Subject: Tool-free network socket for our patch panels

Hello,

We fit out offices with structured cabling. Our installers lose time with punch-down tools, and the tools go missing. We need a Cat6 RJ45 keystone jack, unshielded, that one person can wire on site without any tool beyond a wire cutter. We expect to use 1,000,000 a year.

It has to snap into our existing panels from behind. The aperture is 14.7 mm wide and 19.3 mm high, in sheet 1.5 mm thick. The jack must come out again with bare fingers, at no more than 30 N. Ports sit close together, so please stay within 19 mm wide, 25 mm high and 45 mm long, over everything that sticks out.

The front takes any eight-way plug to IEC 60603-7. A latched plug must hold against a 50 N pull, and the socket should last 750 matings.

At the rear comes one four-pair cable, 5.5 to 9 mm across, with solid copper wires of 23 to 26 AWG and insulation up to 1.4 mm. Installers carry 2.5 mm cable ties. A 50 N pull on the cable must not reach the wires. Terminating all eight wires should take no more than 80 N from finger or thumb, and the jack must survive 20 terminations, because people make mistakes.

Electrically it must meet the Cat6 limits of TIA-568 up to 250 MHz. Many ports will feed powered equipment, so each path carries 1.5 A continuously with no more than 30 K of temperature rise. Use is indoors, from -10 to 60 °C, and all plastics must be rated V-0.

Regards

## Design

Positions are from the middle of the front face, y to the rear and z up, in mm.

**1. What the jack has to bear**

Insulation displacement contacts (IDCs) need no stripping of single wires and no screws. I allow 20 N to push one wire home, so eight need 160 N. The brief allows 80 N from a finger, so the jack needs leverage. The other loads are 50 N on a latched plug, 50 N on the cable, and the squeeze itself, 80 N on each side.

**2. Turning a pinch into 160 N**

- A cap pushed straight on by the thumb needs the full 160 N, twice the limit.
- One hinged lever must carry it all. It comes to 68 N at its rear edge before friction and about 120 N with it, and it pushes the cap from one side only.
- Two opposed wings share the load, and their side forces cancel. This is the choice.

The wings hinge at y 14.7, z ±8.55, and their rear edges lie 17.6 behind the hinges. Blocks inside them press on the cap over a stroke of 2.2. At first touch each wing stands about 32° open, and its block bears 6.3 from the foot of the hinge's perpendicular. The force there is 80 / cos 32° = 94 N, so the edge needs 94 × 6.3 / 17.6 = 34 N. With friction I estimate 60 N.

Fingers press on one grip rib across each wing, 15 behind the hinges, where closing takes 60 × 17.6 / 15 = 70 N. A rib only 11.1 behind them would ask for 60 × 17.6 / 11.1 = 95 N, 15 N over the limit. The rib is 9 long, so it ends 0.5 short of the upper wing's catch pockets and 1 short of the slits in the rear corners.

The reaction pulls each of the four hinge knuckles rearward with 40 N. A knuckle bears on 1.25 × 1.7, which gives 19 MPa. Cheeks on the housing back the seats.

**3. Eight blades inside a narrow jack**

A blade must be wide enough for its tines to stay elastic. At 3 wide and 0.4 thick, with a slot of 0.32, it grips the thinnest copper (0.40) and the thickest (0.57). Eight blades in one row at a pitch of 2.6 would be 7 × 2.6 + 3 = 21.2 wide, over the 19 allowed. Two rows of four take 10.8. Blades 3 wide on a pitch of 2.6 overlap, so neighbours are staggered by 0.8, which leaves 0.4 between their faces.

**4. From plug to wire through a board**

One strip of metal from plug to wire would save the solder joints, but it leaves little room to cancel the crosstalk that the plug brings. A four-layer FR4 board, 1.2 thick, carries the paths and the cancelling plates. Their copper isn't in the model yet.

The eight springs have a pitch of 1.02. Their bending moment grows toward the root, so they widen from 0.45 to 1.5 there. Roots that wide can't stand side by side at 1.02, so odd pins climb to a row at z 3.4 and even pins drop to z -3.4. In each row the pitch is 2.04. The early parting also works against the plug's magnetic coupling.

A plug against the port's roof (z 4.1) has its blades at 4.1 - 5.89 = -1.79 down to 4.1 - 6.15 = -2.05. The odd springs' arches stand at -1.0 and the even ones' at -1.3, so every spring is pressed by 0.49 to 1.05. I estimate 1.1 to 1.9 N of contact force.

A separate support bar grips the roots and keeps their bending off the solder. A comb in the floor guides the tips and holds them down under a bar.

**5. Holding on to the panel**

A fixed hook, 1.5 high, goes over the top edge first. A latch below then clicks over the bottom edge. The free latch lies 0.4 beyond the aperture, so it presses the jack up against its hook. Its barb is 0.8 high. Two rests stop the latch after 1.1, when the hook still holds by 1.5 - 1.1 = 0.4; without them a downward push could sink the jack off its hook.

The latch is moulded on the IDC housing, where it is open along the pull and needs no slide. Its ramp is curved so that it stays flat under the panel's edge as the latch bends.

**6. Staying shut, and opening again**

Springy lugs on the lower wing snap 0.65 over ledges on the upper one. Pinching the lugs frees both wings. The pockets' walls stop the lugs just past release.

The upper wing ends in a cradle for the jacket. A 2.5 tie has 5.1 of length behind the wing's back, and a rim 0.8 high keeps it on. The cable's pull goes through wing and hinge into the housing. It acts 8.55 below the hinge, so it also tries to open the wing, and the lugs hold that with 50 × 8.55 / 16.9 = 25 N.

**7. Making a million a year**

- **Housing and wings:** PC-ABS V-0, injection moulded. The housing's halves open along the plug's axis and four slides form its outside, with 0.5° of draft on the long inner faces. The wings need only two halves.
- **Contact bracket:** PA6 V-0, because nylon fills the comb's 0.42 teeth.
- **Support bar:** PBT-GF30 V-0, for the roots' steady load and the solder's heat.
- **IDC housing and lacing cap:** PC V-0, moulded along the blades.
- **Springs:** phosphor bronze 0.3 thick, stamped and formed in a progressive die, gold plated. The tightest inner radius is 0.9, three thicknesses.
- **Blades:** phosphor bronze, stamped and tin plated. The slot is 0.8 of the thickness, which a punch can bear.
- **Bought:** the bare circuit board, made to our layout.

**8. Order of assembly**

1. Press eight blades into the board and solder them while their tails can be reached.
2. Press eight springs into the support bar.
3. Put the board over the springs' tails and solder.
4. Bring the bracket up between the tips and slide it back over them.
5. Slide this core into the housing from behind.
6. Snap the IDC housing into the side windows.
7. Set the cap in place.
8. Snap on the lower wing with the panel latch bent aside, then the upper, and close them.

**9. Check against the brief**

| Target | Verdict |
|---|---|
| Width 19 | met, 17.2 |
| Height 25 | met, 10.15 + 12.5 = 22.65 with the latch free |
| Length 45 | met, 38.5 |
| Aperture 14.7 × 19.3, sheet 1.5 | met: nose 14.5 × 16, 1.7 between hook and side stops |
| Release 30 N, no tool | about 20 N estimated; to be tested |
| Plug to IEC 60603-7 | the port is 11.9 × 6.8, its catch ending 2.4 behind the face; to be confirmed with the standard's gauges |
| Latched plug 50 N | 25 N on each shoulder of about 1.1 × 1.05 is 22 MPa; to be tested |
| 750 matings, 20 terminations | to be tested |
| Cable 5.5 to 9, insulation 1.4 | to be tested: the collar's bore of 9 and the wire ways of 1.4 have no play on the largest and must grow if these bind, and 5.5 must still be gripped |
| Cable pull 50 N | to be tested |
| Closing force 80 N | about 60 N at the rear edges and 70 N at the grip ribs estimated; to be tested. If that holds, wiring needs no tool but the cutter |
| Cat6 to 250 MHz | to be tested |
| 1.5 A, 30 K | a spring of about 6 mΩ loses 1.5² × 0.006 = 14 mW; about 16 K estimated, but the heat of the tracks, blade and contact points must still be worked out; to be tested |
| -10 to 60 °C | to be tested |
| V-0 plastics | to be confirmed for each grade: V-0 is rated at a thickness, and the comb's teeth are only 0.42 |
| 1,000,000 a year | moulding and stamping suit it, but it isn't shown: cavities, cycle times and the rate of assembly must be worked out |

Weak spots that stay open:

- Near-end crosstalk has an estimated margin of only 0.3 dB on its worst pairs. The board's plates need a last trim on a network analyser.
- The wings have little in hand under an 80 N squeeze. It lasts seconds; held for long, it would be too much.
- The lower wing, forced past its open stop, lays the panel latch on its rests and comes near to yielding it. The housing needs a firm stop that spares the latch.
- An open wing is kept on only by a nib 0.3 over its rod. I must work out the pull that frees it, and raise the nib if that is too low.
- The lugs' strain and release need samples.
- A six-way plug may overbend the outer springs for good. The buyer must be asked whether any will be plugged in; if so, these springs need a new shape.

Before release, the wings' strength must be worked out for the 80 N squeeze on the grip ribs, and the closing force measured there on samples, as the 60 N is only an estimate.

design.py (build123d, millimetres) builds the pieces and their assembly, and ends with product, the parts list, where each made piece names the folder of its shop programs. Its other words: bodies: what moves as one, the first standing still; joins: how the copies of a body hold; joints: a tree, each at 0 in the pose drawn; after: joints that move first; holds_by: the pair that keeps a setting, or hand, or load; flexible: thin and springy; stops: copies that meet at the end of a range; followers: pushed along until they touch; order: each copy with the way it comes from, and how far; show: about six seconds of the product at work; stands: false if it is held, hung or bolted down; mounted: what a wall, door or bench holds; comes_out: pulls right out; pushed: stays until it is moved on; part_of: the larger machine; limbs: a latch, tab or flap that bends as part of its piece; yearly: how many are made in a year; spec: the ratings, loads, sizes and flows of such a product; turn: leaves its place by turning; aside: pushed off its place meanwhile; tools: tool points with their payload.

FILE: design.py
"""Toolless Cat6 RJ45 keystone jack. Pieces are drawn about the middle of the front face, with y to the rear."""
from math import copysign, radians, tan

from build123d import *


DRAFT = 0.5
LEAN = tan(radians(DRAFT))
WALL, EDGE_R = 1.2, 0.3
PLAY, SNAP_PLAY = 0.1, 0.15  # between mouldings: a side, and behind a catch

# Keystone nose, for an aperture of 14.7 x 19.3 in a panel 1.5 thick
NOSE_W, NOSE_H, HOUSING_L = 14.5, 16, 16.6
PANEL_FRONT, PANEL_BACK, APERTURE_H = 8.2, 9.9, 19.3
HOOK_W, HOOK_H, HOOK_TOE, HOOK_T, HOOK_WEB = 7.4, 1.5, 5.9, 1.1, 0.8
LABEL_W, LABEL_H, LABEL_Z, LABEL_DEPTH = 12.8, 3.2, -5.5, 0.2
STOP_Z, STOP_GAP_Z, STOP_WAIST, STOP_BACK, STOP_CHAMFER = 5.8, 3.4, 11.3, 13.2, 0.9
BRIDGE_BACK, BRIDGE_Z, WINDOW_Y, WINDOW_Z = 15.3, 2.1, (12.5, 14), 2.3

# RJ45 cavity, IEC 60603-7
JACK_W, JACK_H, FLOOR_Z, PITCH = 11.9, 6.8, -2.7, 1.02
LATCH_SLOT_W, TAB_SLOT_W, STEP_Z, NOTCH_TOP = 6.3, 4.06, 5.8, 7.5
CATCH_Y, PLUG_STOP_Y, PLUG_STOP_H, PLUG_NOSE_Y = 2.4, 8.6, 1.5, 10.9
ROOM_Y, ROOM_X, ROOM_Z, SEAT_Z = PLUG_NOSE_Y + WALL, 6, 6.85, (3.6, 5.1)  # room for the board
ROOF_Z = FLOOR_Z + JACK_H

# Hinges
HINGE_Y, HINGE_Z, ROD_D, ROD_L, KNUCKLE_TOP = 14.7, 8.55, 1.2, 12, 0.9
RAMP_Y, CREST_Y, CREST_Z, RIB_Z = 12.3, 13.1, 9.3, 9.8
KNUCKLE_D, KNUCKLE_BOTTOM, NIB_W, NIB_OVER, CHEEK_Y, CHEEK_Z = 2.3, 0.8, 2, 0.3, 18.4, 3.4
RIB_Y = HINGE_Y + KNUCKLE_TOP
UPPER_OPEN, LOWER_OPEN, LATCH_FLEX, LUG_FLEX = 158, 122, 10, 8  # degrees to each stop

# Wings
WING_X, WING_Z, WING_SIDE, WING_BACK, WING_CHAMFER = 8.6, 10, 1.1, 32.3, 1.9
WING_FRONT, WING_NOTCH, WING_INSIDE = STOP_BACK + 2 * PLAY, BRIDGE_BACK + 2 * PLAY, WING_X - WING_SIDE
SLOT_BACK, POCKET_X, POCKET_Y, SLIT_X = 17.7, 5, 29.5, 5.5
GRIP_Y, GRIP_L, GRIP_W, GRIP_H = HINGE_Y + 15, 9, 0.7, 0.15
CRADLE_Z, CRADLE_R, CRADLE_FOOT, RIM_R, RIM_T, LENGTH = 1.7, 4.3, 3, 5.1, 1.1, 38.5
LUG_X, LUG_Y, LUG_BACK, LUG_TOP, LUG_ROOT, LUG_KNEE, LUG_R = 5.6, 32.6, 34.4, 8.7, -4.1, 2.2, 1.4
STEM_X, HEAD_Z, FLANK_X, LEDGE_X, LEDGE_Y, LEDGE_Z, LEDGE_H = 6.8, 5.4, 4.4, 6.75, 30.8, 5.9, 2.8  # catch
NOSE_X, NOSE_Y, NOSE_T, NOSE_LEAD, GUSSET = (5.9, 7.4), 30.9, 2, 0.8, 1.8
BLOCK_X, BLOCK_T, BLOCK_TIP, CABLE_D, WINDOW_BACK = 5.9, 1.2, 0.5, 9, 19.3  # press blocks, thickest cable and latch window
BORE_R = CABLE_D / 2 + PLAY

# Contact bracket, support bar and spring contacts
COMB_W, COMB_Y, COMB_BACK, COMB_SLOT, COMB_BAR, HUMP_Y, HUMP_Z = 9.8, 1.5, 4.7, 0.6, 1.2, (6.9, 10), -2.9
BRACKET_BOTTOM, RAIL_W, RAIL_Z, HUMP_T, SUPPORT_W, SUPPORT_T, SUPPORT_Z = -6.75, 1, -3.95, 2, 10, 1.1, 4.6
SPRING_W, SPRING_T, ARCH_Y, ARCH_R, FOOT_Y = 0.45, 0.3, 6.6, 2, 3.6
SPRING_R, SPRING_TIP, SPRING_PRELOAD, ROOT_W, TAPER_Y, SHOULDER_GAP = 0.9, (2.2, -3.6), 0.4, 1.5, (9.4, 12.6), 0.35
LONG_ROW, LONG_ARCH, CLIMB_Y, SHORT_ROW, SHORT_ARCH, DROP_Y = 3.4, -1.15, (9.4, 13.5), -3.4, -1.45, (12.6, 13.1)  # behind the arches
LIP_Z = SPRING_TIP[1] + SPRING_T / 2

# Board, insulation displacement contacts (IEC 60352-4) and their housing
BOARD_W, BOARD_H, BOARD_T, BOARD_Y, BOARD_WAIST, BOARD_NOTCH, BOARD_HOLE, TAIL_OUT = 11.7, 13.5, 1.2, 15.1, 10.6, 5.4, 0.7, 0.6
IDC_PITCH, IDC_ROW, IDC_STAGGER, IDC_W, IDC_T, IDC_L, IDC_TAIL, IDC_R = 2.6, 5.25, 0.4, 3, 0.4, 5.8, 0.65, 0.2
IDC_SLOT, IDC_ROOT, IDC_MOUTH_W, IDC_MOUTH_L, LEAD_IN = 0.32, 2, 1.8, 1, 0.25
TOWER_T, TOWER_TOP, TOWER_X, WIRE_D, WIRE_MAX, WIRE_Y = 3.5, 22.1, 7.1, 1, 1.4, 19.9
ARM_X, BARB_OUT, KEY_X, KEY_W, BASE_RECESS, PAD_W = 5.9, 0.45, 4.5, 1.6, 0.4, 2.6
BOARD_BACK, BASE_Y, BAR_Y, STUFFER_Y = BOARD_Y + BOARD_T, HOUSING_L + PLAY, TOWER_TOP - WALL, WIRE_Y + WIRE_D / 2
SUPPORT_Y, SLOT_FLOOR = BOARD_Y - SUPPORT_T, STUFFER_Y - WIRE_MAX

# Tongue and panel latch, on the IDC housing
TONGUE_W, TONGUE_Z = 11.6, 9.3
LATCH_TIP_W, LATCH_ROOT_W, LATCH_T, LATCH_BARB = 9.5, 11, 1.3, 0.8
LATCH_TIP, LATCH_TIP_T, LATCH_RAMP_R = 5.9, 0.2, 6
POST_T, LATCH_PRELOAD, LATCH_RISE, LATCH_SPARE, LATCH_R, REST_W = 1.3, 0.4, 0.2, 0.3, 0.5, 6
LATCH_Z, POST_BACK = NOSE_H / 2 - APERTURE_H - LATCH_PRELOAD, BASE_Y + POST_T
REST_Z = LATCH_Z + LATCH_T + LATCH_PRELOAD + LATCH_BARB + LATCH_SPARE

# Lacing cap
CAP_W, RAIL_H, RAIL_T, COLLAR_H, NOTCH_W, STUFFER_W, CAP_STROKE = 14.2, 3.4, 1.1, 3, 0.8, 1.1, 2.2
CAP_BACK, COLLAR_R = TOWER_TOP + WALL, CABLE_D / 2 + WALL

LIFT = LATCH_BARB - LATCH_Z
PIN_X = {pin: (4.5 - pin) * PITCH for pin in range(1, 9)}
PIN_ROW = {pin: LONG_ROW if pin % 2 else SHORT_ROW for pin in PIN_X}
IDC_X = [(k - 1.5) * IDC_PITCH for k in range(4)]
IDC_PLACES = [(x, row - IDC_STAGGER * (-1) ** k) for row in (-IDC_ROW, IDC_ROW) for k, x in enumerate(IDC_X)]
FRONT, REAR, UP, DOWN = (0, -1, 0), (0, 1, 0), (0, 0, 1), (0, 0, -1)
CUT, KEEP = Mode.SUBTRACT, Mode.INTERSECT


def span(size, middle=0):
    return middle - size / 2, middle + size / 2


def block(x, y, z, narrows=None):
    """A box between the limits x, y and z, drafted so that it narrows in the direction given."""
    low, high = zip(*map(sorted, (x, y, z)))
    box = Solid.make_box(*(Vector(high) - Vector(low)), Plane(low))
    if narrows:
        foot, *sides, _ = box.faces().sort_by(Axis((0, 0, 0), narrows))
        box = box.draft(sides, Plane(foot.center(), z_dir=narrows), DRAFT)
    return box


def pair(shape, about=Plane.YZ):
    return [shape, shape.mirror(about)]


def plug_room():
    """The RJ45 cavity with its stepped latch notch, at size where the plug stops."""
    grow = LEAN * PLUG_STOP_Y
    with BuildPart() as room:
        add(block(span(JACK_W + 2 * grow), (0, PLUG_NOSE_Y), (FLOOR_Z - grow, ROOF_Z + grow), REAR))
        add(block(span(LATCH_SLOT_W + 2 * grow), (0, PLUG_NOSE_Y), (0, STEP_Z), REAR))
        # The notch's roof falls from the mouth to a full wall
        with BuildSketch(Plane.YZ):
            Polygon((0, 0), (0, NOTCH_TOP - EDGE_R), (0.6, NOTCH_TOP - EDGE_R), (1.2, ROOM_Z), (CATCH_Y, ROOM_Z), (CATCH_Y, 0), align=None)
        extrude(amount=TAB_SLOT_W / 2, both=True)
        # Shoulders that stop the plug
        add(pair(block((LATCH_SLOT_W / 2 + grow, JACK_W), (PLUG_STOP_Y, ROOM_Y), (ROOF_Z - PLUG_STOP_H, STEP_Z))), mode=CUT)
    return room.part


def hinge_grooves():
    """Keyhole seats. With its wing open, each pair of knuckles passes by its flats, and then turns under the lips."""
    with BuildPart() as grooves:
        with BuildSketch(Plane.YZ.offset(ROD_L / 2 - PLAY)):
            with Locations((HINGE_Y, HINGE_Z)):
                Circle(KNUCKLE_D / 2 + PLAY)
            with Locations((RIB_Y, HINGE_Z)):
                Rectangle(2 * KNUCKLE_TOP + PLAY / 2, RIB_Z - HINGE_Z, align=(Align.MAX, Align.MIN))
        extrude(amount=(NOSE_W - ROD_L) / 2 + PLAY)

        # The rod's groove is wide enough for the rod to bow round the nib
        width = RIB_Y - HINGE_Y + ROD_D / 2 + PLAY
        with BuildSketch(Plane.YZ):
            with Locations((RIB_Y - width / 2, HINGE_Z)):
                SlotOverall(width, ROD_D + 2 * PLAY)
                Rectangle(width, RIB_Z - HINGE_Z, align=(Align.CENTER, Align.MIN))
        extrude(amount=ROD_L / 2)
        mirror(about=Plane.YZ)
        mirror(about=Plane.XY)
    return grooves.part


def hinge_nibs():
    """A nib in the middle of each groove: the slender rod springs past it, and it keeps the open wing on."""
    with BuildPart() as nibs:
        add(block(span(NIB_W), (CREST_Y + EDGE_R, HINGE_Y - ROD_D / 2 + NIB_OVER), (HINGE_Z + PLAY, HINGE_Z + KNUCKLE_TOP)))
        with Locations((0, HINGE_Y, HINGE_Z)):
            Cylinder(ROD_D / 2 + PLAY, NIB_W, rotation=(0, 90, 0), mode=CUT)
    return pair(nibs.part, Plane.XY)


def make_housing():
    side, top = NOSE_W / 2, NOSE_H / 2
    with BuildPart() as housing:
        # Nose, ramps and hinge ribs
        with BuildSketch(Plane.YZ):
            Polygon((0, 0), (0, top), (RAMP_Y, top), (CREST_Y, CREST_Z), (RIB_Y, CREST_Z), (RIB_Y, RIB_Z), (HOUSING_L, RIB_Z), (HOUSING_L, 0), align=None)
            mirror(about=Plane.XZ)
        extrude(amount=side, both=True)
        fillet(housing.edges().filter_by(Axis.Y).filter_by_position(Axis.Y, 0, PANEL_FRONT), EDGE_R)
        fillet(housing.faces().sort_by(Axis.Y)[0].edges(), EDGE_R / 2)
        add(hinge_grooves(), mode=CUT)
        add(hinge_nibs())

        # Plug cavity with a lead-in, and label recess
        add(plug_room(), mode=CUT)
        chamfer(housing.faces().sort_by(Axis.Y)[0].inner_wires()[0].edges(), EDGE_R)
        add(block(span(LABEL_W), (0, LABEL_DEPTH), span(LABEL_H, LABEL_Z)), mode=CUT)

        # Fixed panel hook, hollowed between two webs
        with BuildSketch(Plane.YZ):
            Polygon((HOOK_TOE, top), (PANEL_FRONT - EDGE_R, top + HOOK_H), (PANEL_FRONT, top + HOOK_H), (PANEL_FRONT, top), align=None)
        extrude(amount=HOOK_W / 2, both=True)
        add(block(span(HOOK_W - 2 * HOOK_WEB), (HOOK_TOE, PANEL_FRONT - HOOK_T), (top, top + HOOK_H)), mode=CUT)

        # Two rests that stop the panel latch just past its release, so that the jack cannot sink off its hook
        add(pair(block((REST_W / 2 - WALL, REST_W / 2), (PANEL_FRONT - EDGE_R, PANEL_BACK), (REST_Z, -top))))

        # Side stops, each with a bridge behind its window
        with BuildSketch(Plane.YZ.offset(side)):
            Polygon((STOP_WAIST, 0), (STOP_WAIST, STOP_GAP_Z), (PANEL_BACK, STOP_GAP_Z), (PANEL_BACK, STOP_Z - STOP_CHAMFER), (PANEL_BACK + STOP_CHAMFER, STOP_Z),
                    (STOP_BACK, STOP_Z), (STOP_BACK, STOP_GAP_Z), (BRIDGE_BACK, BRIDGE_Z), (BRIDGE_BACK, 0), align=None)
            mirror(about=Plane.XZ)
        add(extrude(amount=WING_X - side).mirror(Plane.YZ))
        add(pair(block((side, WING_X), WINDOW_Y, span(2 * WINDOW_Z))), mode=CUT)

        # Cheeks that back the knuckles' seats against the pull of the wing press
        with BuildSketch(Plane.YZ):
            Polygon((HOUSING_L, CHEEK_Z), (CHEEK_Y, CHEEK_Z + PLAY), (CHEEK_Y, HINGE_Z), (HOUSING_L, RIB_Z - EDGE_R), align=None)
        cheek = extrude(amount=side, mode=Mode.PRIVATE) & block((ROOM_X + PLAY / 2, side), (HOUSING_L, CHEEK_Y), (0, RIB_Z), REAR)
        add(pair(cheek) + pair(cheek.mirror(Plane.XY)))

        # Room for the board with two seats, and ways for the snap arms
        add(block(span(2 * ROOM_X + PLAY), (ROOM_Y, HOUSING_L), span(2 * ROOM_Z + PLAY), FRONT), mode=CUT)
        add(pair(block((SUPPORT_W / 2 + PLAY, ROOM_X + PLAY), (ROOM_Y, BOARD_Y), SEAT_Z)))
        with BuildSketch(Plane.YZ):
            Polygon((WINDOW_Y[0], WINDOW_Z), (HOUSING_L, WINDOW_Z + PLAY / 2), (HOUSING_L, -WINDOW_Z - PLAY / 2), (WINDOW_Y[0], -WINDOW_Z), align=None)
        extrude(amount=side, both=True, mode=CUT)

        # Seat for the bracket, which slides in under two ledges
        seat = (COMB_Y, ROOM_Y)
        add(block(span(COMB_W + 4 * PLAY), seat, (-ROOM_Z, ROOF_Z - PLUG_STOP_H - PLAY), FRONT), mode=CUT)
        add(block(span(2 * ROOM_X), seat, (-ROOM_Z, RAIL_Z + PLAY), FRONT), mode=CUT)

        # Room behind the catch for the plug's latch, and cored corners
        add(block(span(LATCH_SLOT_W + 2 * PLAY), (CATCH_Y, ROOM_Y), (STEP_Z - 0.15, ROOM_Z), FRONT), mode=CUT)
        add(pair(block((LATCH_SLOT_W / 2 + WALL + PLAY, ROOM_X), (CATCH_Y, ROOM_Y), (ROOF_Z + WALL, top - WALL), FRONT)), mode=CUT)
    return housing.part


def wing_room():
    """The hollow of a wing, with the slot at its hinge and two slits that free the side walls from the back."""
    roof, back, corner = WING_Z - WALL, WING_BACK - WALL, WING_CHAMFER - WALL / 2
    with BuildPart() as room:
        with BuildSketch(Plane.YZ):
            Polygon((STOP_BACK, 0), (STOP_BACK, WING_Z), (SLOT_BACK, WING_Z), (SLOT_BACK, TONGUE_Z + 2 * PLAY), (SLOT_BACK + WALL, roof),
                    (back - corner, roof), (back, roof - corner), (back + PLAY, 0), align=None)
        extrude(amount=WING_INSIDE, both=True)
        add(pair(block((SLIT_X, WING_X), (POCKET_Y, LUG_Y + PLAY), (0, WING_Z), UP)))
        add(block(span(2 * WING_INSIDE), (0, LENGTH), (0, WING_Z), UP), mode=KEEP)
    return room.part


def wing_shell(shoulder, corner):
    """What both wings share, drawn as the upper one; shoulder is the height of the side walls at the hinge, corner their radius there."""
    ramp = [(WING_NOTCH, shoulder), (HOUSING_L, WING_Z)] if shoulder < WING_Z else []
    with BuildPart() as wing:
        with BuildSketch(Plane.YZ) as side:
            Polygon((WING_NOTCH, 0), (WING_NOTCH, BRIDGE_Z + PLAY), (WING_FRONT, STOP_GAP_Z + PLAY), (WING_FRONT + 2 * PLAY, shoulder), *ramp,
                    (WING_BACK - WING_CHAMFER, WING_Z), (WING_BACK, WING_Z - WING_CHAMFER), (WING_BACK + PLAY, 0), align=None)
            fillet(side.vertices().filter_by_position(Axis.Y, shoulder, shoulder).sort_by(Axis.X)[0], corner)
        extrude(amount=WING_X, both=True)
        add(block(span(2 * WING_X), (0, LENGTH), (0, WING_Z + 1), UP), mode=KEEP)
        brow = wing.edges().filter_by_position(Axis.Z, STOP_Z, WING_Z).filter_by_position(Axis.Y, 0, POCKET_Y)
        fillet([edge for edge in brow if abs(edge.center().X) > WING_INSIDE], EDGE_R)
        add(wing_room(), mode=CUT)

        # Hinge rod between two flatted knuckles
        with Locations((0, HINGE_Y, HINGE_Z)):
            Cylinder(ROD_D / 2, ROD_L, rotation=(0, 90, 0))
        with BuildSketch(Plane.YZ.offset(ROD_L / 2)):
            with Locations((HINGE_Y, HINGE_Z)):
                Circle(KNUCKLE_D / 2)
            with Locations((HINGE_Y, HINGE_Z + KNUCKLE_TOP)):
                Rectangle(KNUCKLE_D, KNUCKLE_TOP + KNUCKLE_BOTTOM, align=(Align.CENTER, Align.MAX), mode=KEEP)
        add(extrude(amount=WING_INSIDE - ROD_L / 2).mirror(Plane.YZ))

        # Grip rib, far back for leverage and short enough to clear the slits and the catch pockets
        with BuildSketch(Plane.XY.offset(WING_Z)):
            with Locations((0, GRIP_Y)):
                SlotOverall(GRIP_L, GRIP_W)
        extrude(amount=GRIP_H, taper=45)

        # Ribs that hold the side walls square and meet the other wing's on the seam
        add(pair(block((BORE_R, WING_INSIDE + EDGE_R), (POCKET_Y - WALL, POCKET_Y), (0, WING_Z - WALL), DOWN)))

        # Press blocks, and between them a bar that bears on the cap right behind its stuffers
        press, bar = (CAP_BACK, CAP_BACK + BLOCK_T), COLLAR_R + 2 * PLAY
        add(pair(block((BLOCK_X, WING_INSIDE + EDGE_R), press, (BLOCK_TIP, WING_Z - WALL), DOWN)))
        add(block(span(2 * WING_INSIDE), press, (bar, WING_Z - WALL), DOWN))

        # Webs that back the bar and carry the cable's pull to the ribs
        with BuildSketch(Plane.YZ.offset(POCKET_X - WALL)):
            Polygon((WING_BACK - 1, CRADLE_FOOT), (WING_BACK - 1, WING_Z - WALL), (POCKET_Y, WING_Z - 1), (press[1] - PLAY, WING_Z - 1), (press[1] - PLAY, bar),
                    (CAP_BACK + COLLAR_H, bar), (POCKET_Y - WALL, CRADLE_FOOT), align=None)
        web = extrude(amount=WALL, mode=Mode.PRIVATE) & block((POCKET_X - WALL, POCKET_X - PLAY / 2), (0, LENGTH), (0, WING_Z), DOWN)
        add(pair(web))
        add(cable_way(), mode=CUT)
    return wing.part


def cable_way():
    return Solid.make_cylinder(BORE_R, LENGTH - POCKET_Y, Plane((0, LENGTH, 0), z_dir=FRONT))


def catch_pockets():
    """Pockets in the upper wing, open downward so that the lugs' noses swing out of them. Their inner walls stop the pinched lugs."""
    return pair(block((POCKET_X, WING_INSIDE - PLAY), (POCKET_Y, LUG_Y), (0, WING_Z), DOWN))


def make_upper_wing():
    neck, rim = CRADLE_Z + CRADLE_R, CRADLE_Z + RIM_R
    with BuildPart() as cradle:
        with BuildSketch(Plane.YZ) as section:
            Polygon((WING_BACK - 1, CRADLE_Z), (LENGTH, CRADLE_Z), (LENGTH, rim), (LENGTH - RIM_T, rim), (LENGTH - RIM_T, neck), (WING_BACK - 1, neck), align=None)
            fillet(section.vertices().group_by(Axis.Y)[-1], EDGE_R)
        revolve(axis=Axis((0, 0, CRADLE_Z), REAR))
        # Flat flanks, along which the pinched lugs slide while the wings open
        add(block(span(2 * FLANK_X), (WING_BACK - 1, LENGTH - EDGE_R), (CRADLE_FOOT, CRADLE_FOOT + WALL)))
        add(block(span(2 * FLANK_X), (0, LENGTH), (CRADLE_FOOT, WING_Z)), mode=KEEP)
        add(cable_way(), mode=CUT)

    # Catch ledge, with a lead-in from below
    with BuildPart() as ledge:
        with BuildSketch(Plane.XZ.offset(-LEDGE_Y)):
            Polygon((WING_INSIDE, LEDGE_Z), (LEDGE_X, LEDGE_Z), (LEDGE_X, LEDGE_Z - 0.6), (WING_INSIDE, LEDGE_Z - LEDGE_H), align=None)
        extrude(amount=LEDGE_Y - WING_BACK)

    with BuildPart() as wing:
        add(wing_shell(HINGE_Z + KNUCKLE_TOP, 0.4))
        add(catch_pockets(), mode=CUT)
        add(block(span(2 * SLIT_X), (POCKET_Y, LUG_Y), (0, CRADLE_FOOT)), mode=CUT)

        # Relief for the lower wing's lugs, rounded so that it slides past their heads if the lower wing shuts first
        with BuildSketch(Plane.YZ) as relief:
            Polygon((LUG_Y - LUG_KNEE - PLAY, 0), (WING_BACK, WING_BACK - LUG_Y + LUG_KNEE + PLAY), (WING_BACK + PLAY, LEDGE_Z), (LENGTH, LEDGE_Z), (LENGTH, 0), align=None)
            fillet(relief.vertices().sort_by(Axis.X)[1], 3)
        add(pair(extrude(amount=WING_X, mode=Mode.PRIVATE) & block((LEDGE_X, WING_X), (0, LENGTH), (0, WING_Z))), mode=CUT)
        add(pair(ledge.part))

        # Cable cradle, whose rim keeps the tie on
        add(cradle.part)
    return wing.part

def make_lower_wing():
    lean = LEAN * LUG_TOP
    with BuildPart() as lug:
        # A springy stem in line with the side wall, and a head to pinch, well rounded in front
        with BuildSketch(Plane.YZ) as side:
            Polygon((LUG_Y - LUG_KNEE, LUG_ROOT), (LUG_Y - LUG_KNEE, 0), (LUG_Y, LUG_KNEE), (LUG_Y + lean, LUG_TOP + PLAY), (LUG_BACK - lean, LUG_TOP + PLAY),
                    (LUG_BACK, 0), (WING_BACK, LUG_ROOT), align=None)
            front, back = side.vertices().group_by(Axis.Y)[-1].sort_by(Axis.X)
            fillet(front, 1)
            fillet(back, 0.6)
        extrude(amount=WING_X)
        with BuildSketch(Plane.XZ) as end:
            Polygon((STEM_X, LUG_ROOT), (STEM_X - PLAY, HEAD_Z), (LUG_X, HEAD_Z), (LUG_X, LUG_TOP), (WING_X - lean, LUG_TOP),
                    (WING_X, 0), (WING_X + LEAN * LUG_ROOT, LUG_ROOT), align=None)
            fillet(end.vertices().group_by(Axis.Y)[-1], LUG_R)
        extrude(amount=-LENGTH, mode=KEEP)
        add(block((0, WING_INSIDE + PLAY / 2), (POCKET_Y, LUG_Y + PLAY), (LUG_ROOT, LUG_KNEE), UP), mode=CUT)

    # Nose that snaps 0.65 over the upper wing's ledge, lets go under 3.7 N and stops on the pocket's wall 0.3 further
    with BuildPart() as nose:
        with BuildSketch(Plane.XZ.offset(-NOSE_Y)):
            with Locations((0, LEDGE_Z + SNAP_PLAY)):
                Polygon((NOSE_X[0], 0), (NOSE_X[1], 0), (NOSE_X[1], NOSE_T), (NOSE_X[0] + NOSE_T * tan(radians(LUG_FLEX)), NOSE_T), align=None)
        extrude(amount=NOSE_Y - LUG_Y - LUG_R / 2)
        chamfer(nose.edges().filter_by(Axis.Z).sort_by(Axis.Y)[0], NOSE_LEAD)

    # Gusset that stiffens the lug's root
    with BuildPart() as gusset:
        with BuildSketch(Plane.XY.offset(WING_CHAMFER - WING_Z)):
            x, y, leg = WING_INSIDE + EDGE_R, POCKET_Y - EDGE_R, GUSSET + 2 * EDGE_R
            Polygon((x, y), (x, y + leg), (x - leg, y), align=None)
        extrude(amount=WING_Z - WING_CHAMFER, taper=DRAFT)

    with BuildPart() as wing:
        add(wing_shell(WING_Z, 1.3).mirror(Plane.XY))
        add(pair(lug.part + nose.part + gusset.part))
        # Window for the panel latch
        add(block(span(LATCH_ROOT_W + 0.6), (HOUSING_L, WINDOW_BACK), (-WING_Z, -HINGE_Z)), mode=CUT)
    return wing.part


def comb_slots():
    """The comb's slots, which run on under its front bar."""
    return [block(span(COMB_SLOT, x), (SPRING_TIP[0] - PLAY, COMB_BACK + 1), (BRACKET_BOTTOM, LIP_Z), UP) for x in PIN_X.values()]


def make_contact_bracket():
    top, rail = FLOOR_Z - PLAY, ROOM_X - 2 * PLAY
    with BuildPart() as bracket:
        # Frame with two guide rails, on whose ends the support bar stands and the board bears
        add(block(span(2 * rail), (COMB_Y, BOARD_Y), (BRACKET_BOTTOM, RAIL_Z)))
        add(block(span(2 * (rail - RAIL_W)), (COMB_BACK, BOARD_Y + 1), (BRACKET_BOTTOM, RAIL_Z), UP), mode=CUT)
        add(block(span(2 * rail), (SUPPORT_Y - 2 * PLAY, BOARD_Y), (-SUPPORT_Z, RAIL_Z)), mode=CUT)

        # Comb with rounded teeth. It guides the springs' tips, which rest under its front bar, through their whole travel
        add(block(span(COMB_W), (COMB_Y, COMB_BACK), (RAIL_Z, top)))
        fillet(bracket.edges().filter_by(Axis.X).group_by(Axis.Z)[-1].sort_by(Axis.Y)[-1], 0.6)
        add(comb_slots(), mode=CUT)
        add([block(span(COMB_SLOT, x), (COMB_Y + COMB_BAR, COMB_BACK), (LIP_Z, top)) for x in PIN_X.values()], mode=CUT)

        # Rounded hump under the arches, which stops them just past the deepest plug and braces the rails
        with BuildSketch(Plane.YZ) as hump:
            with Locations((HUMP_Y[0], HUMP_Z)):
                Rectangle(HUMP_Y[1] - HUMP_Y[0], HUMP_T, align=(Align.MIN, Align.MAX))
            fillet(hump.vertices().group_by(Axis.Y)[-1].sort_by(Axis.X)[0], 1)
        extrude(amount=COMB_W / 2, both=True)
    return bracket.part


def make_support_bar():
    """Carries the springs, whose broad roots are pressed into it up to their shoulders, and keeps their bending off the solder."""
    with BuildPart() as bar:
        add(block(span(SUPPORT_W), (SUPPORT_Y, BOARD_Y), span(2 * SUPPORT_Z)))
        add(block(span(2 * (ROOM_X - 2 * PLAY)), (SUPPORT_Y, BOARD_Y), (-SUPPORT_Z, WALL - SUPPORT_Z)))
        for pin, x in PIN_X.items():
            add(block(span(ROOT_W - PLAY / 2, x), (SUPPORT_Y, BOARD_Y - SHOULDER_GAP), span(SPRING_T, PIN_ROW[pin])), mode=CUT)
            add(block(span(BOARD_HOLE, x), (SUPPORT_Y, BOARD_Y), span(SPRING_T, PIN_ROW[pin])), mode=CUT)

        # Notches round the blades' soldered tails
        with BuildSketch(Plane.XZ.offset(-SUPPORT_Y)), Locations(IDC_PLACES):
            Circle(BOARD_HOLE)
        extrude(amount=-SUPPORT_T, mode=CUT)
    return bar.part


def spring_path(row):
    """Corners (y, z) of a spring's middle line, from tail to tip, and the inner radius at each bend.
    Behind the arches the odd pins climb and the even ones drop, which turns their magnetic coupling against the plug's."""
    if row == LONG_ROW:
        back = [(CLIMB_Y[1], row), (CLIMB_Y[0], LONG_ARCH), (ARCH_Y, LONG_ARCH)]
    else:
        back = [(DROP_Y[1], row), (DROP_Y[0], SHORT_ARCH), (ARCH_Y, SHORT_ARCH)]
    return [(BOARD_BACK + TAIL_OUT, row), *back, (FOOT_Y, SPRING_TIP[1]), SPRING_TIP], [SPRING_R, SPRING_R, ARCH_R, SPRING_R]


def spring_plan():
    """Corners (x, y) of a spring's right edge, from tail to tip. Behind the arch it widens as its bending moment grows."""
    slim, broad, shoulder = SPRING_W / 2, ROOT_W / 2, BOARD_Y - SHOULDER_GAP
    return [(slim, BOARD_BACK + TAIL_OUT), (slim, shoulder), (broad, shoulder), (broad, TAPER_Y[1]), (slim, TAPER_Y[0]), (slim, SPRING_TIP[0])]


def spring_contact(row):
    """Drawn preloaded under the comb's bar. A plug of crimp height 5.89 to 6.15 presses the arch with 1.1 to 1.9 N."""
    corners, radii = spring_path(row)
    with BuildPart() as contact:
        with BuildLine(Plane.YZ) as path:
            FilletPolyline(corners, radius=[r + SPRING_T / 2 for r in radii])
        with BuildSketch(Plane.XZ.offset(-corners[0][0])):
            with Locations((0, row)):
                Rectangle(2 * ROOT_W, SPRING_T)
        sweep(path=path.wire())
        with BuildSketch():
            Polygon(*[(-x, y) for x, y in spring_plan()], *spring_plan()[::-1], align=None)
        extrude(amount=NOSE_H, both=True, mode=KEEP)
    return contact.part


def make_long_contact():
    return spring_contact(LONG_ROW)


def make_short_contact():
    return spring_contact(SHORT_ROW)


def make_circuit_board():
    with BuildPart() as board:
        with BuildSketch():
            Rectangle(BOARD_W, BOARD_H)
            # Notches into which the snap arms bend
            with GridLocations(BOARD_WAIST + 2, 0, 2, 1):
                RectangleRounded(2, BOARD_NOTCH, 0.5, mode=CUT)
            with Locations([(PIN_X[pin], PIN_ROW[pin]) for pin in PIN_X] + IDC_PLACES):
                Circle(BOARD_HOLE / 2, mode=CUT)
        extrude(amount=BOARD_T)
    return board.part


def blade_outline():
    """The right half of an IDC blade, from its tail to the point of its V-shaped mouth. The tail's corners bite into the board's hole, which
    keeps the blade square until it is soldered. The tapered tine stays elastic up to the 40 N with which it notches a 23 AWG conductor."""
    tail = -BOARD_T - TAIL_OUT
    return [(IDC_TAIL / 2, tail), (IDC_TAIL / 2, 0), (IDC_W / 2, 0), (IDC_W / 2, IDC_ROOT), (IDC_MOUTH_W / 2, IDC_L), (0, IDC_L - IDC_MOUTH_L - PLAY)]


def make_idc_blade():
    right = blade_outline()
    with BuildPart() as blade:
        with BuildSketch() as outline:
            Polygon((0, right[0][1]), *right, align=None)
            mirror(about=Plane.YZ)
            fillet([corner for corner in outline.vertices() if abs(corner.X) > IDC_R], IDC_R)
            with Locations((0, IDC_L)):
                SlotOverall(2 * (IDC_L - IDC_ROOT), IDC_SLOT, rotation=90, mode=CUT)
        extrude(amount=IDC_T / 2, both=True)
    return blade.part


def panel_latch():
    """A tapered cantilever on a post that comes out through the lower wing's window. Its barb's ramp begins inside the aperture,
    and is curved so that it stays flat under the panel's edge as the latch bends.
    It holds the jack up against its hook with 3 N, and gives 0.1 for each further newton."""
    root, barb, foot = LATCH_Z + LATCH_RISE, LATCH_Z - LATCH_BARB, -IDC_ROW - TOWER_T / 2 + PLAY
    with BuildPart() as latch:
        with BuildSketch(Plane.YZ) as side:
            with BuildLine():
                outline = Polyline((PANEL_FRONT - PLAY, barb), (PANEL_FRONT, barb), (PANEL_FRONT, LATCH_Z), (POST_BACK, root), (POST_BACK, foot), (BASE_Y, foot),
                                   (BASE_Y, root + WALL), (LATCH_TIP, LATCH_Z + LATCH_T), (LATCH_TIP, LATCH_Z + LATCH_T - LATCH_TIP_T))
                RadiusArc(outline @ 0, outline @ 1, LATCH_RAMP_R)
            make_face()
            fillet(side.vertices().filter_by_position(Axis.X, POST_BACK, POST_BACK).sort_by(Axis.Y)[0], LATCH_R + WALL)
            fillet(side.vertices().filter_by_position(Axis.X, BASE_Y, BASE_Y).sort_by(Axis.Y)[0], LATCH_R)
        extrude(amount=LATCH_ROOT_W, both=True)
        with BuildSketch():
            Polygon((0, LATCH_TIP), (LATCH_TIP_W / 2, LATCH_TIP), (LATCH_ROOT_W / 2, BASE_Y), (LATCH_ROOT_W / 2, POST_BACK), (0, POST_BACK), align=None)
            mirror(about=Plane.YZ)
        extrude(amount=-LIFT, mode=KEEP)
    return latch.part


def snap_arm():
    tip, catch, barb = WINDOW_Y[0] + SNAP_PLAY, WINDOW_Y[1] - SNAP_PLAY, NOSE_W / 2 + BARB_OUT
    with BuildPart() as arm:
        with BuildSketch():
            Polygon((ARM_X - PLAY / 2, BAR_Y), (ARM_X + PLAY / 2, tip), (TOWER_X, tip), (barb, catch - EDGE_R), (barb, catch), (TOWER_X, catch), (TOWER_X - PLAY, BAR_Y), align=None)
        extrude(amount=WINDOW_Z, both=True)
        add(block(span(2 * WING_X), (tip, BAR_Y), span(2 * WINDOW_Z - PLAY), FRONT), mode=KEEP)
    return arm.part


def cheek_rooms():
    room = block((BOARD_W / 2, WING_X), (BASE_Y, CHEEK_Y + 2 * PLAY), (WINDOW_Z + EDGE_R, WING_Z), REAR)
    return pair(room) + pair(room.mirror(Plane.XY))


def tail_room():
    """A recess in the base for the springs' soldered tails."""
    return block(span(2 * (KEY_X - PLAY)), (BASE_Y, BASE_Y + BASE_RECESS), span(2 * IDC_ROW - PAD_W))


def make_idc_housing():
    tower = span(TOWER_T, IDC_ROW)
    with BuildPart() as housing:
        # Side walls, each with a snap arm on a cross bar, and the key for the cap
        add(pair(block((ARM_X - PLAY / 2, TOWER_X), (BASE_Y, TOWER_TOP), span(2 * IDC_ROW), REAR)))
        add(block(span(NOSE_W), (BASE_Y, BAR_Y), span(2 * WINDOW_Z + 2), REAR), mode=CUT)
        add(pair(snap_arm()))
        add(block((-ARM_X - PLAY, -KEY_X), (BAR_Y, TOWER_TOP), span(KEY_W)))

        # Base, and two pads that keep the board on its seats
        add(block(span(2 * (KEY_X - PLAY)), (BASE_Y, BASE_Y + BASE_RECESS + WALL), span(2 * IDC_ROW)))
        add(pair(block(span(BOARD_W), (BOARD_BACK, BASE_Y), span(PAD_W, IDC_ROW)), Plane.XY))

        # Tongue under the upper wing's slot, and the panel latch
        add(block(span(TONGUE_W), (BASE_Y, BASE_Y + WALL), (IDC_ROW, TONGUE_Z)))
        add(panel_latch())

        # Two rows of towers, slotted for the blades and across them for the wires, with lead-ins for blades, wires and cap
        towers = block(span(2 * TOWER_X), (BASE_Y, TOWER_TOP), tower, REAR)
        add(pair(towers.chamfer(LEAD_IN, None, towers.edges().filter_by(Axis.X).group_by(Axis.Y)[-1]), Plane.XY))
        add(cheek_rooms() + [tail_room()], mode=CUT)
        for x, z in IDC_PLACES:
            add(block(span(IDC_W + 1.5 * PLAY, x), (BOARD_BACK, SLOT_FLOOR), span(IDC_T + 1.5 * PLAY, z), REAR), mode=CUT)
            add(block(span(IDC_W - 1.5 * PLAY, x), (SLOT_FLOOR, TOWER_TOP), span(IDC_T + PLAY, z)), mode=CUT)
        with BuildSketch(Plane.XY):
            with Locations([(x, TOWER_TOP) for x in IDC_X]):
                Rectangle(WIRE_MAX, 2 * (TOWER_TOP - SLOT_FLOOR))
                RegularPolygon(WIRE_MAX / 2 + LEAD_IN, 4)
        extrude(amount=tower[1], both=True, mode=CUT)
        for x, z in IDC_PLACES:
            with BuildSketch(Plane.YZ.offset(x)):
                with Locations((BOARD_BACK, z)):
                    RegularPolygon(IDC_T / 2 + PLAY + LEAD_IN, 4)
            extrude(amount=IDC_MOUTH_W / 2, both=True, mode=CUT)
    return housing.part


def make_lacing_cap():
    inner, outer = span(TOWER_T + 2 * (PLAY + RAIL_T), IDC_ROW)
    rails, guide = (TOWER_TOP - RAIL_H, TOWER_TOP), ARM_X - 1.5 * PLAY
    with BuildPart() as cap:
        # Plate, with rounded shoulders for the press blocks
        add(block(span(CAP_W), (TOWER_TOP, CAP_BACK), span(2 * outer)))
        fillet(cap.edges().filter_by(Axis.X).group_by(Axis.Y)[-1], 1)

        # An inner and an outer rail astride each row of towers, with tapered notches that pinch thin and thick wires
        add(pair(block(span(CAP_W), rails, (outer - RAIL_T, outer), FRONT), Plane.XY))
        add(pair(block(span(2 * guide), rails, (inner, inner + RAIL_T), FRONT), Plane.XY))
        with BuildSketch():
            with Locations([(x, rails[0]) for x in IDC_X]):
                Rectangle(NOTCH_W, 2 * (STUFFER_Y - rails[0]))
                Polygon((WIRE_MAX / 2, 0), (NOTCH_W / 2, WIRE_Y - rails[0]), (-NOTCH_W / 2, WIRE_Y - rails[0]), (-WIRE_MAX / 2, 0), align=None)
        extrude(amount=outer, both=True, mode=CUT)

        # Stuffers that push each wire home on both faces of its blade
        for x, z in IDC_PLACES:
            stuffer = block(span(STUFFER_W, x), (STUFFER_Y, TOWER_TOP), span(TOWER_T + RAIL_T, copysign(IDC_ROW, z)), FRONT)
            add(stuffer - block(span(IDC_W, x), (BASE_Y, TOWER_TOP), span(IDC_T + 4 * PLAY, z)))

        # Peg that meets the key if the cap is the wrong way round
        add(block((guide - WALL, guide), rails, span(KEY_W), FRONT))

        # Collar for the cable's jacket, and the way through for its pairs
        with BuildSketch(Plane.XZ.offset(-CAP_BACK)):
            Circle(COLLAR_R)
            Circle(CABLE_D / 2, mode=CUT)
        extrude(amount=-COLLAR_H)
        with BuildSketch(Plane.XZ.offset(-CAP_BACK)):
            SlotOverall(CABLE_D - 1, 2 * (inner - PLAY))
        extrude(amount=WALL, mode=CUT)
    return cap.part


if __name__ == "__main__":
    home = Pos(0, 0, LIFT)
    long_contact, short_contact, idc_blade = make_long_contact(), make_short_contact(), make_idc_blade()
    assembly = Compound(children=[
        home * make_housing(),  # Housing-1
        home * make_upper_wing(),  # Upper wing-1
        home * make_lower_wing(),  # Lower wing-1
        home * make_contact_bracket(),  # Contact bracket-1
        home * make_support_bar(),  # Support bar-1
        *[home * Pos(PIN_X[pin]) * long_contact for pin in (1, 3, 5, 7)],  # Long contact
        *[home * Pos(PIN_X[pin]) * short_contact for pin in (2, 4, 6, 8)],  # Short contact
        home * Location((0, BOARD_BACK, 0), (90, 0, 0)) * make_circuit_board(),  # Circuit board-1
        *[home * Pos(x, BOARD_BACK, z) * idc_blade for x, z in IDC_PLACES],  # IDC blade
        home * make_idc_housing(),  # IDC housing-1
        home * make_lacing_cap(),  # Lacing cap-1
    ])

ORANGE, WHITE = "#ff8510 plastic", "white plastic"
CONTACTS = [f"{kind} contact-{n}" for kind in ("Long", "Short") for n in range(1, 5)]
BLADES = [f"IDC blade-{n}" for n in range(1, 9)]
UPPER_HINGE = {"at": [0, HINGE_Y, LIFT + HINGE_Z], "axis": [1, 0, 0]}
LOWER_HINGE = {"at": [0, HINGE_Y, LIFT - HINGE_Z], "axis": [-1, 0, 0]}
SQUEEZE, WIRE_PUSH, PLUG_PULL, CABLE_PULL = 80, 20, 50, 50
PINCHED, FREED = ({"left lug": angle, "right lug": angle} for angle in (LUG_FLEX, 0))

product = {
    # With the limit plugs of TIA-568 and up to 250 MHz, near-end and far-end crosstalk lie inside Cat6.
    # That is calculated: the board's plates get their last trim on a network analyser
    "name": "Toolless Cat6 RJ45 keystone jack",
    "yearly": 1000000,
    "pieces": {
        "Housing": {"folder": "housing", "material": "PC-ABS V0", "finish": ORANGE},
        "Upper wing": {"folder": "upper_wing", "material": "PC-ABS V0", "finish": ORANGE},
        "Lower wing": {"folder": "lower_wing", "material": "PC-ABS V0", "finish": ORANGE},
        "Contact bracket": {"folder": "contact_bracket", "material": "PA6 V0", "finish": WHITE},  # nylon fills the thin teeth
        "Support bar": {"folder": "support_bar", "material": "PBT-GF30 V0", "finish": WHITE},  # bears the springs' roots for good, and the solder's heat
        # The springs are C5210 in spring temper and the blades C5191
        "Long contact": {"folder": "long_contact", "material": "phosphor bronze", "finish": "gold", "flexible": True},
        "Short contact": {"folder": "short_contact", "material": "phosphor bronze", "finish": "gold", "flexible": True},
        "Circuit board": {"folder": "circuit_board", "material": "FR4", "finish": "green"},
        "IDC blade": {"folder": "idc_blade", "material": "phosphor bronze", "finish": "tin"},
        "IDC housing": {"folder": "idc_housing", "material": "PC V0", "finish": WHITE},
        "Lacing cap": {"folder": "lacing_cap", "material": "PC V0", "finish": WHITE},
    },
    "bodies": {"jack": ["Housing-1"], "upper": ["Upper wing-1"], "lower": ["Lower wing-1"], "cap": ["Lacing cap-1"]},
    "joins": [*[[copy, "Circuit board-1", "solder"] for copy in CONTACTS + BLADES], *[[copy, "Support bar-1", "press"] for copy in CONTACTS],
              *[[copy, "Housing-1", "snap"] for copy in ("IDC housing-1", "Upper wing-1", "Lower wing-1")]],
    "limbs": [
        {"name": "panel latch", "of": "IDC housing-1", "box": [[-LATCH_ROOT_W, LATCH_TIP - 1, -LIFT - 1], [LATCH_ROOT_W, BASE_Y - 0.5, -WING_Z]],
         "at": [0, BASE_Y - 0.5, LIFT + LATCH_Z + LATCH_RISE + LATCH_T / 2], "axis": [-1, 0, 0], "range": [0, LATCH_FLEX]},
        *[{"name": name, "of": "Lower wing-1", "box": [[x[0], LUG_Y - LUG_KNEE - PLAY, 0.01], [x[1], LUG_BACK + 1, LUG_TOP + 1]],
           "at": [side * (WING_X - WING_SIDE / 2), WING_BACK, LIFT], "axis": [0, -side, 0], "range": [0, LUG_FLEX]}
          for name, side, x in (("left lug", -1, (-WING_X - 1, -LUG_X + PLAY)), ("right lug", 1, (LUG_X - PLAY, WING_X + 1)))],
    ],
    "joints": [
        {"name": "lower wing", "type": "hinge", "on": "jack", "moves": "lower", **LOWER_HINGE, "range": [0, LOWER_OPEN],
         "after": PINCHED, "holds_by": ["left lug", "Upper wing-1"]},
        {"name": "upper wing", "type": "hinge", "on": "jack", "moves": "upper", **UPPER_HINGE, "range": [0, UPPER_OPEN],
         "after": {**PINCHED, "lower wing": 90}, "holds_by": ["right lug", "Upper wing-1"]},
        {"name": "cap", "type": "slide", "on": "jack", "moves": "cap", "at": [0, TOWER_TOP, LIFT], "axis": REAR, "range": [0, 8], "comes_out": True,
         "after": {**PINCHED, "lower wing": 90, "upper wing": 90}},
    ],
    "stops": [
        {"joint": "lower wing", "at": 0, "between": ["Lower wing-1", "Upper wing-1"]},
        # Forced further, the lower wing lays the latch down on its rests
        {"joint": "lower wing", "at": LOWER_OPEN, "between": ["Lower wing-1", "panel latch"]},
        {"joint": "upper wing", "at": UPPER_OPEN, "between": ["Upper wing-1", "Housing-1"]},
        {"joint": "panel latch", "at": LATCH_FLEX, "between": ["panel latch", "Housing-1"]},
        *[{"joint": lug, "at": LUG_FLEX, "between": [lug, "Upper wing-1"]} for lug in PINCHED],
        {"joint": "cap", "at": 0, "between": ["Lacing cap-1", "IDC housing-1"]},
    ],
    "followers": [{"joint": "cap", "between": ["Lacing cap-1", "Upper wing-1"], "pushed": True}],
    "order": [
        {"put": ["Housing-1"]},
        # The blades are soldered first, while their tails can be reached
        {"group": "board", "steps": [{"put": ["Circuit board-1"]}, {"put": BLADES, "from": REAR, "travel": 5}]},
        {"group": "core", "steps": [
            {"put": ["Support bar-1"]},
            {"put": CONTACTS, "from": FRONT, "travel": 4},
            {"put": ["@board"], "from": REAR, "travel": 5},
            # The comb comes up between the springs' tips, and slides back over them
            {"put": ["Contact bracket-1"], "path": [[0, -1.5, 0], [0, 0, -8]]},
        ]},
        {"put": ["@core"], "from": REAR, "travel": 20},
        {"put": ["IDC housing-1"], "from": REAR, "travel": 20},
        {"put": ["Lacing cap-1"], "from": REAR, "travel": 8},
        # Each rod bows past its nib, and the lugs spring over the ledges as the second wing closes
        {"put": ["Lower wing-1"], "turn": {**LOWER_HINGE, "angle": 90}, "path": [[0, 0, -1.95], [0, -25, 0]], "aside": {"panel latch": [0, 0, -0.9]}},
        {"put": ["Upper wing-1"], "turn": {**UPPER_HINGE, "angle": 90}, "from": UP, "travel": 5},
    ],

    "show": [
        {"move": PINCHED, "seconds": 0.3},
        {"move": {"lower wing": 90}, "seconds": 0.8},
        {"move": {"upper wing": 90, **FREED}, "seconds": 0.8},
        {"move": {"cap": 8}, "seconds": 0.7},
        {"move": {"cap": CAP_STROKE}, "seconds": 0.7},
        {"move": {"upper wing": 6, "lower wing": 6}, "seconds": 1.4},
        {"move": {"upper wing": 3.5, "lower wing": 3.5, "left lug": 4, "right lug": 4}, "seconds": 0.2},
        {"move": {"upper wing": 0, "lower wing": 0}, "seconds": 0.2},
        {"move": FREED, "seconds": 0.1},
        {"move": {"panel latch": LATCH_FLEX}, "seconds": 0.4},
        {"move": {"panel latch": 0}, "seconds": 0.4},
    ],
    "stands": False,
    "mounted": ["Housing-1"],  # and by the panel latch
    "part_of": "patch panel",
    "spec": {
        "size": [2 * WING_X, LENGTH, None],
        "mates": [["Housing-1", "RJ45 jack"], ["Housing-1", "keystone jack"]],
        # The jack is rocked off its fixed hook before it is drawn straight back
        "swap": {"pull": REAR, "grip": "Upper wing-1", "release": "panel latch", "tools": False},
        # These loads act for seconds only, and the closed wings are squeezed together
        "loads": [
            {"on": "Upper wing-1", "newtons": SQUEEZE, "way": DOWN, "at": [0, GRIP_Y, LIFT + WING_Z]},
            {"on": "Lower wing-1", "newtons": SQUEEZE, "way": UP, "at": [0, GRIP_Y, LIFT - WING_Z]},
            {"on": "Housing-1", "newtons": PLUG_PULL, "way": FRONT, "at": [(LATCH_SLOT_W + TAB_SLOT_W) / 4, CATCH_Y, LIFT + (STEP_Z + ROOM_Z) / 2]},
            {"on": "Lacing cap-1", "newtons": len(BLADES) * WIRE_PUSH, "way": REAR, "at": [0, WIRE_Y, LIFT]},
            {"on": "Upper wing-1", "newtons": CABLE_PULL, "way": REAR, "at": [0, LENGTH - RIM_T, LIFT + CRADLE_Z]},
        ],
        "amps": {"Long contact-1": 1.5, "Short contact-1": 1.5, "IDC blade-1": 1.5},
    },
}
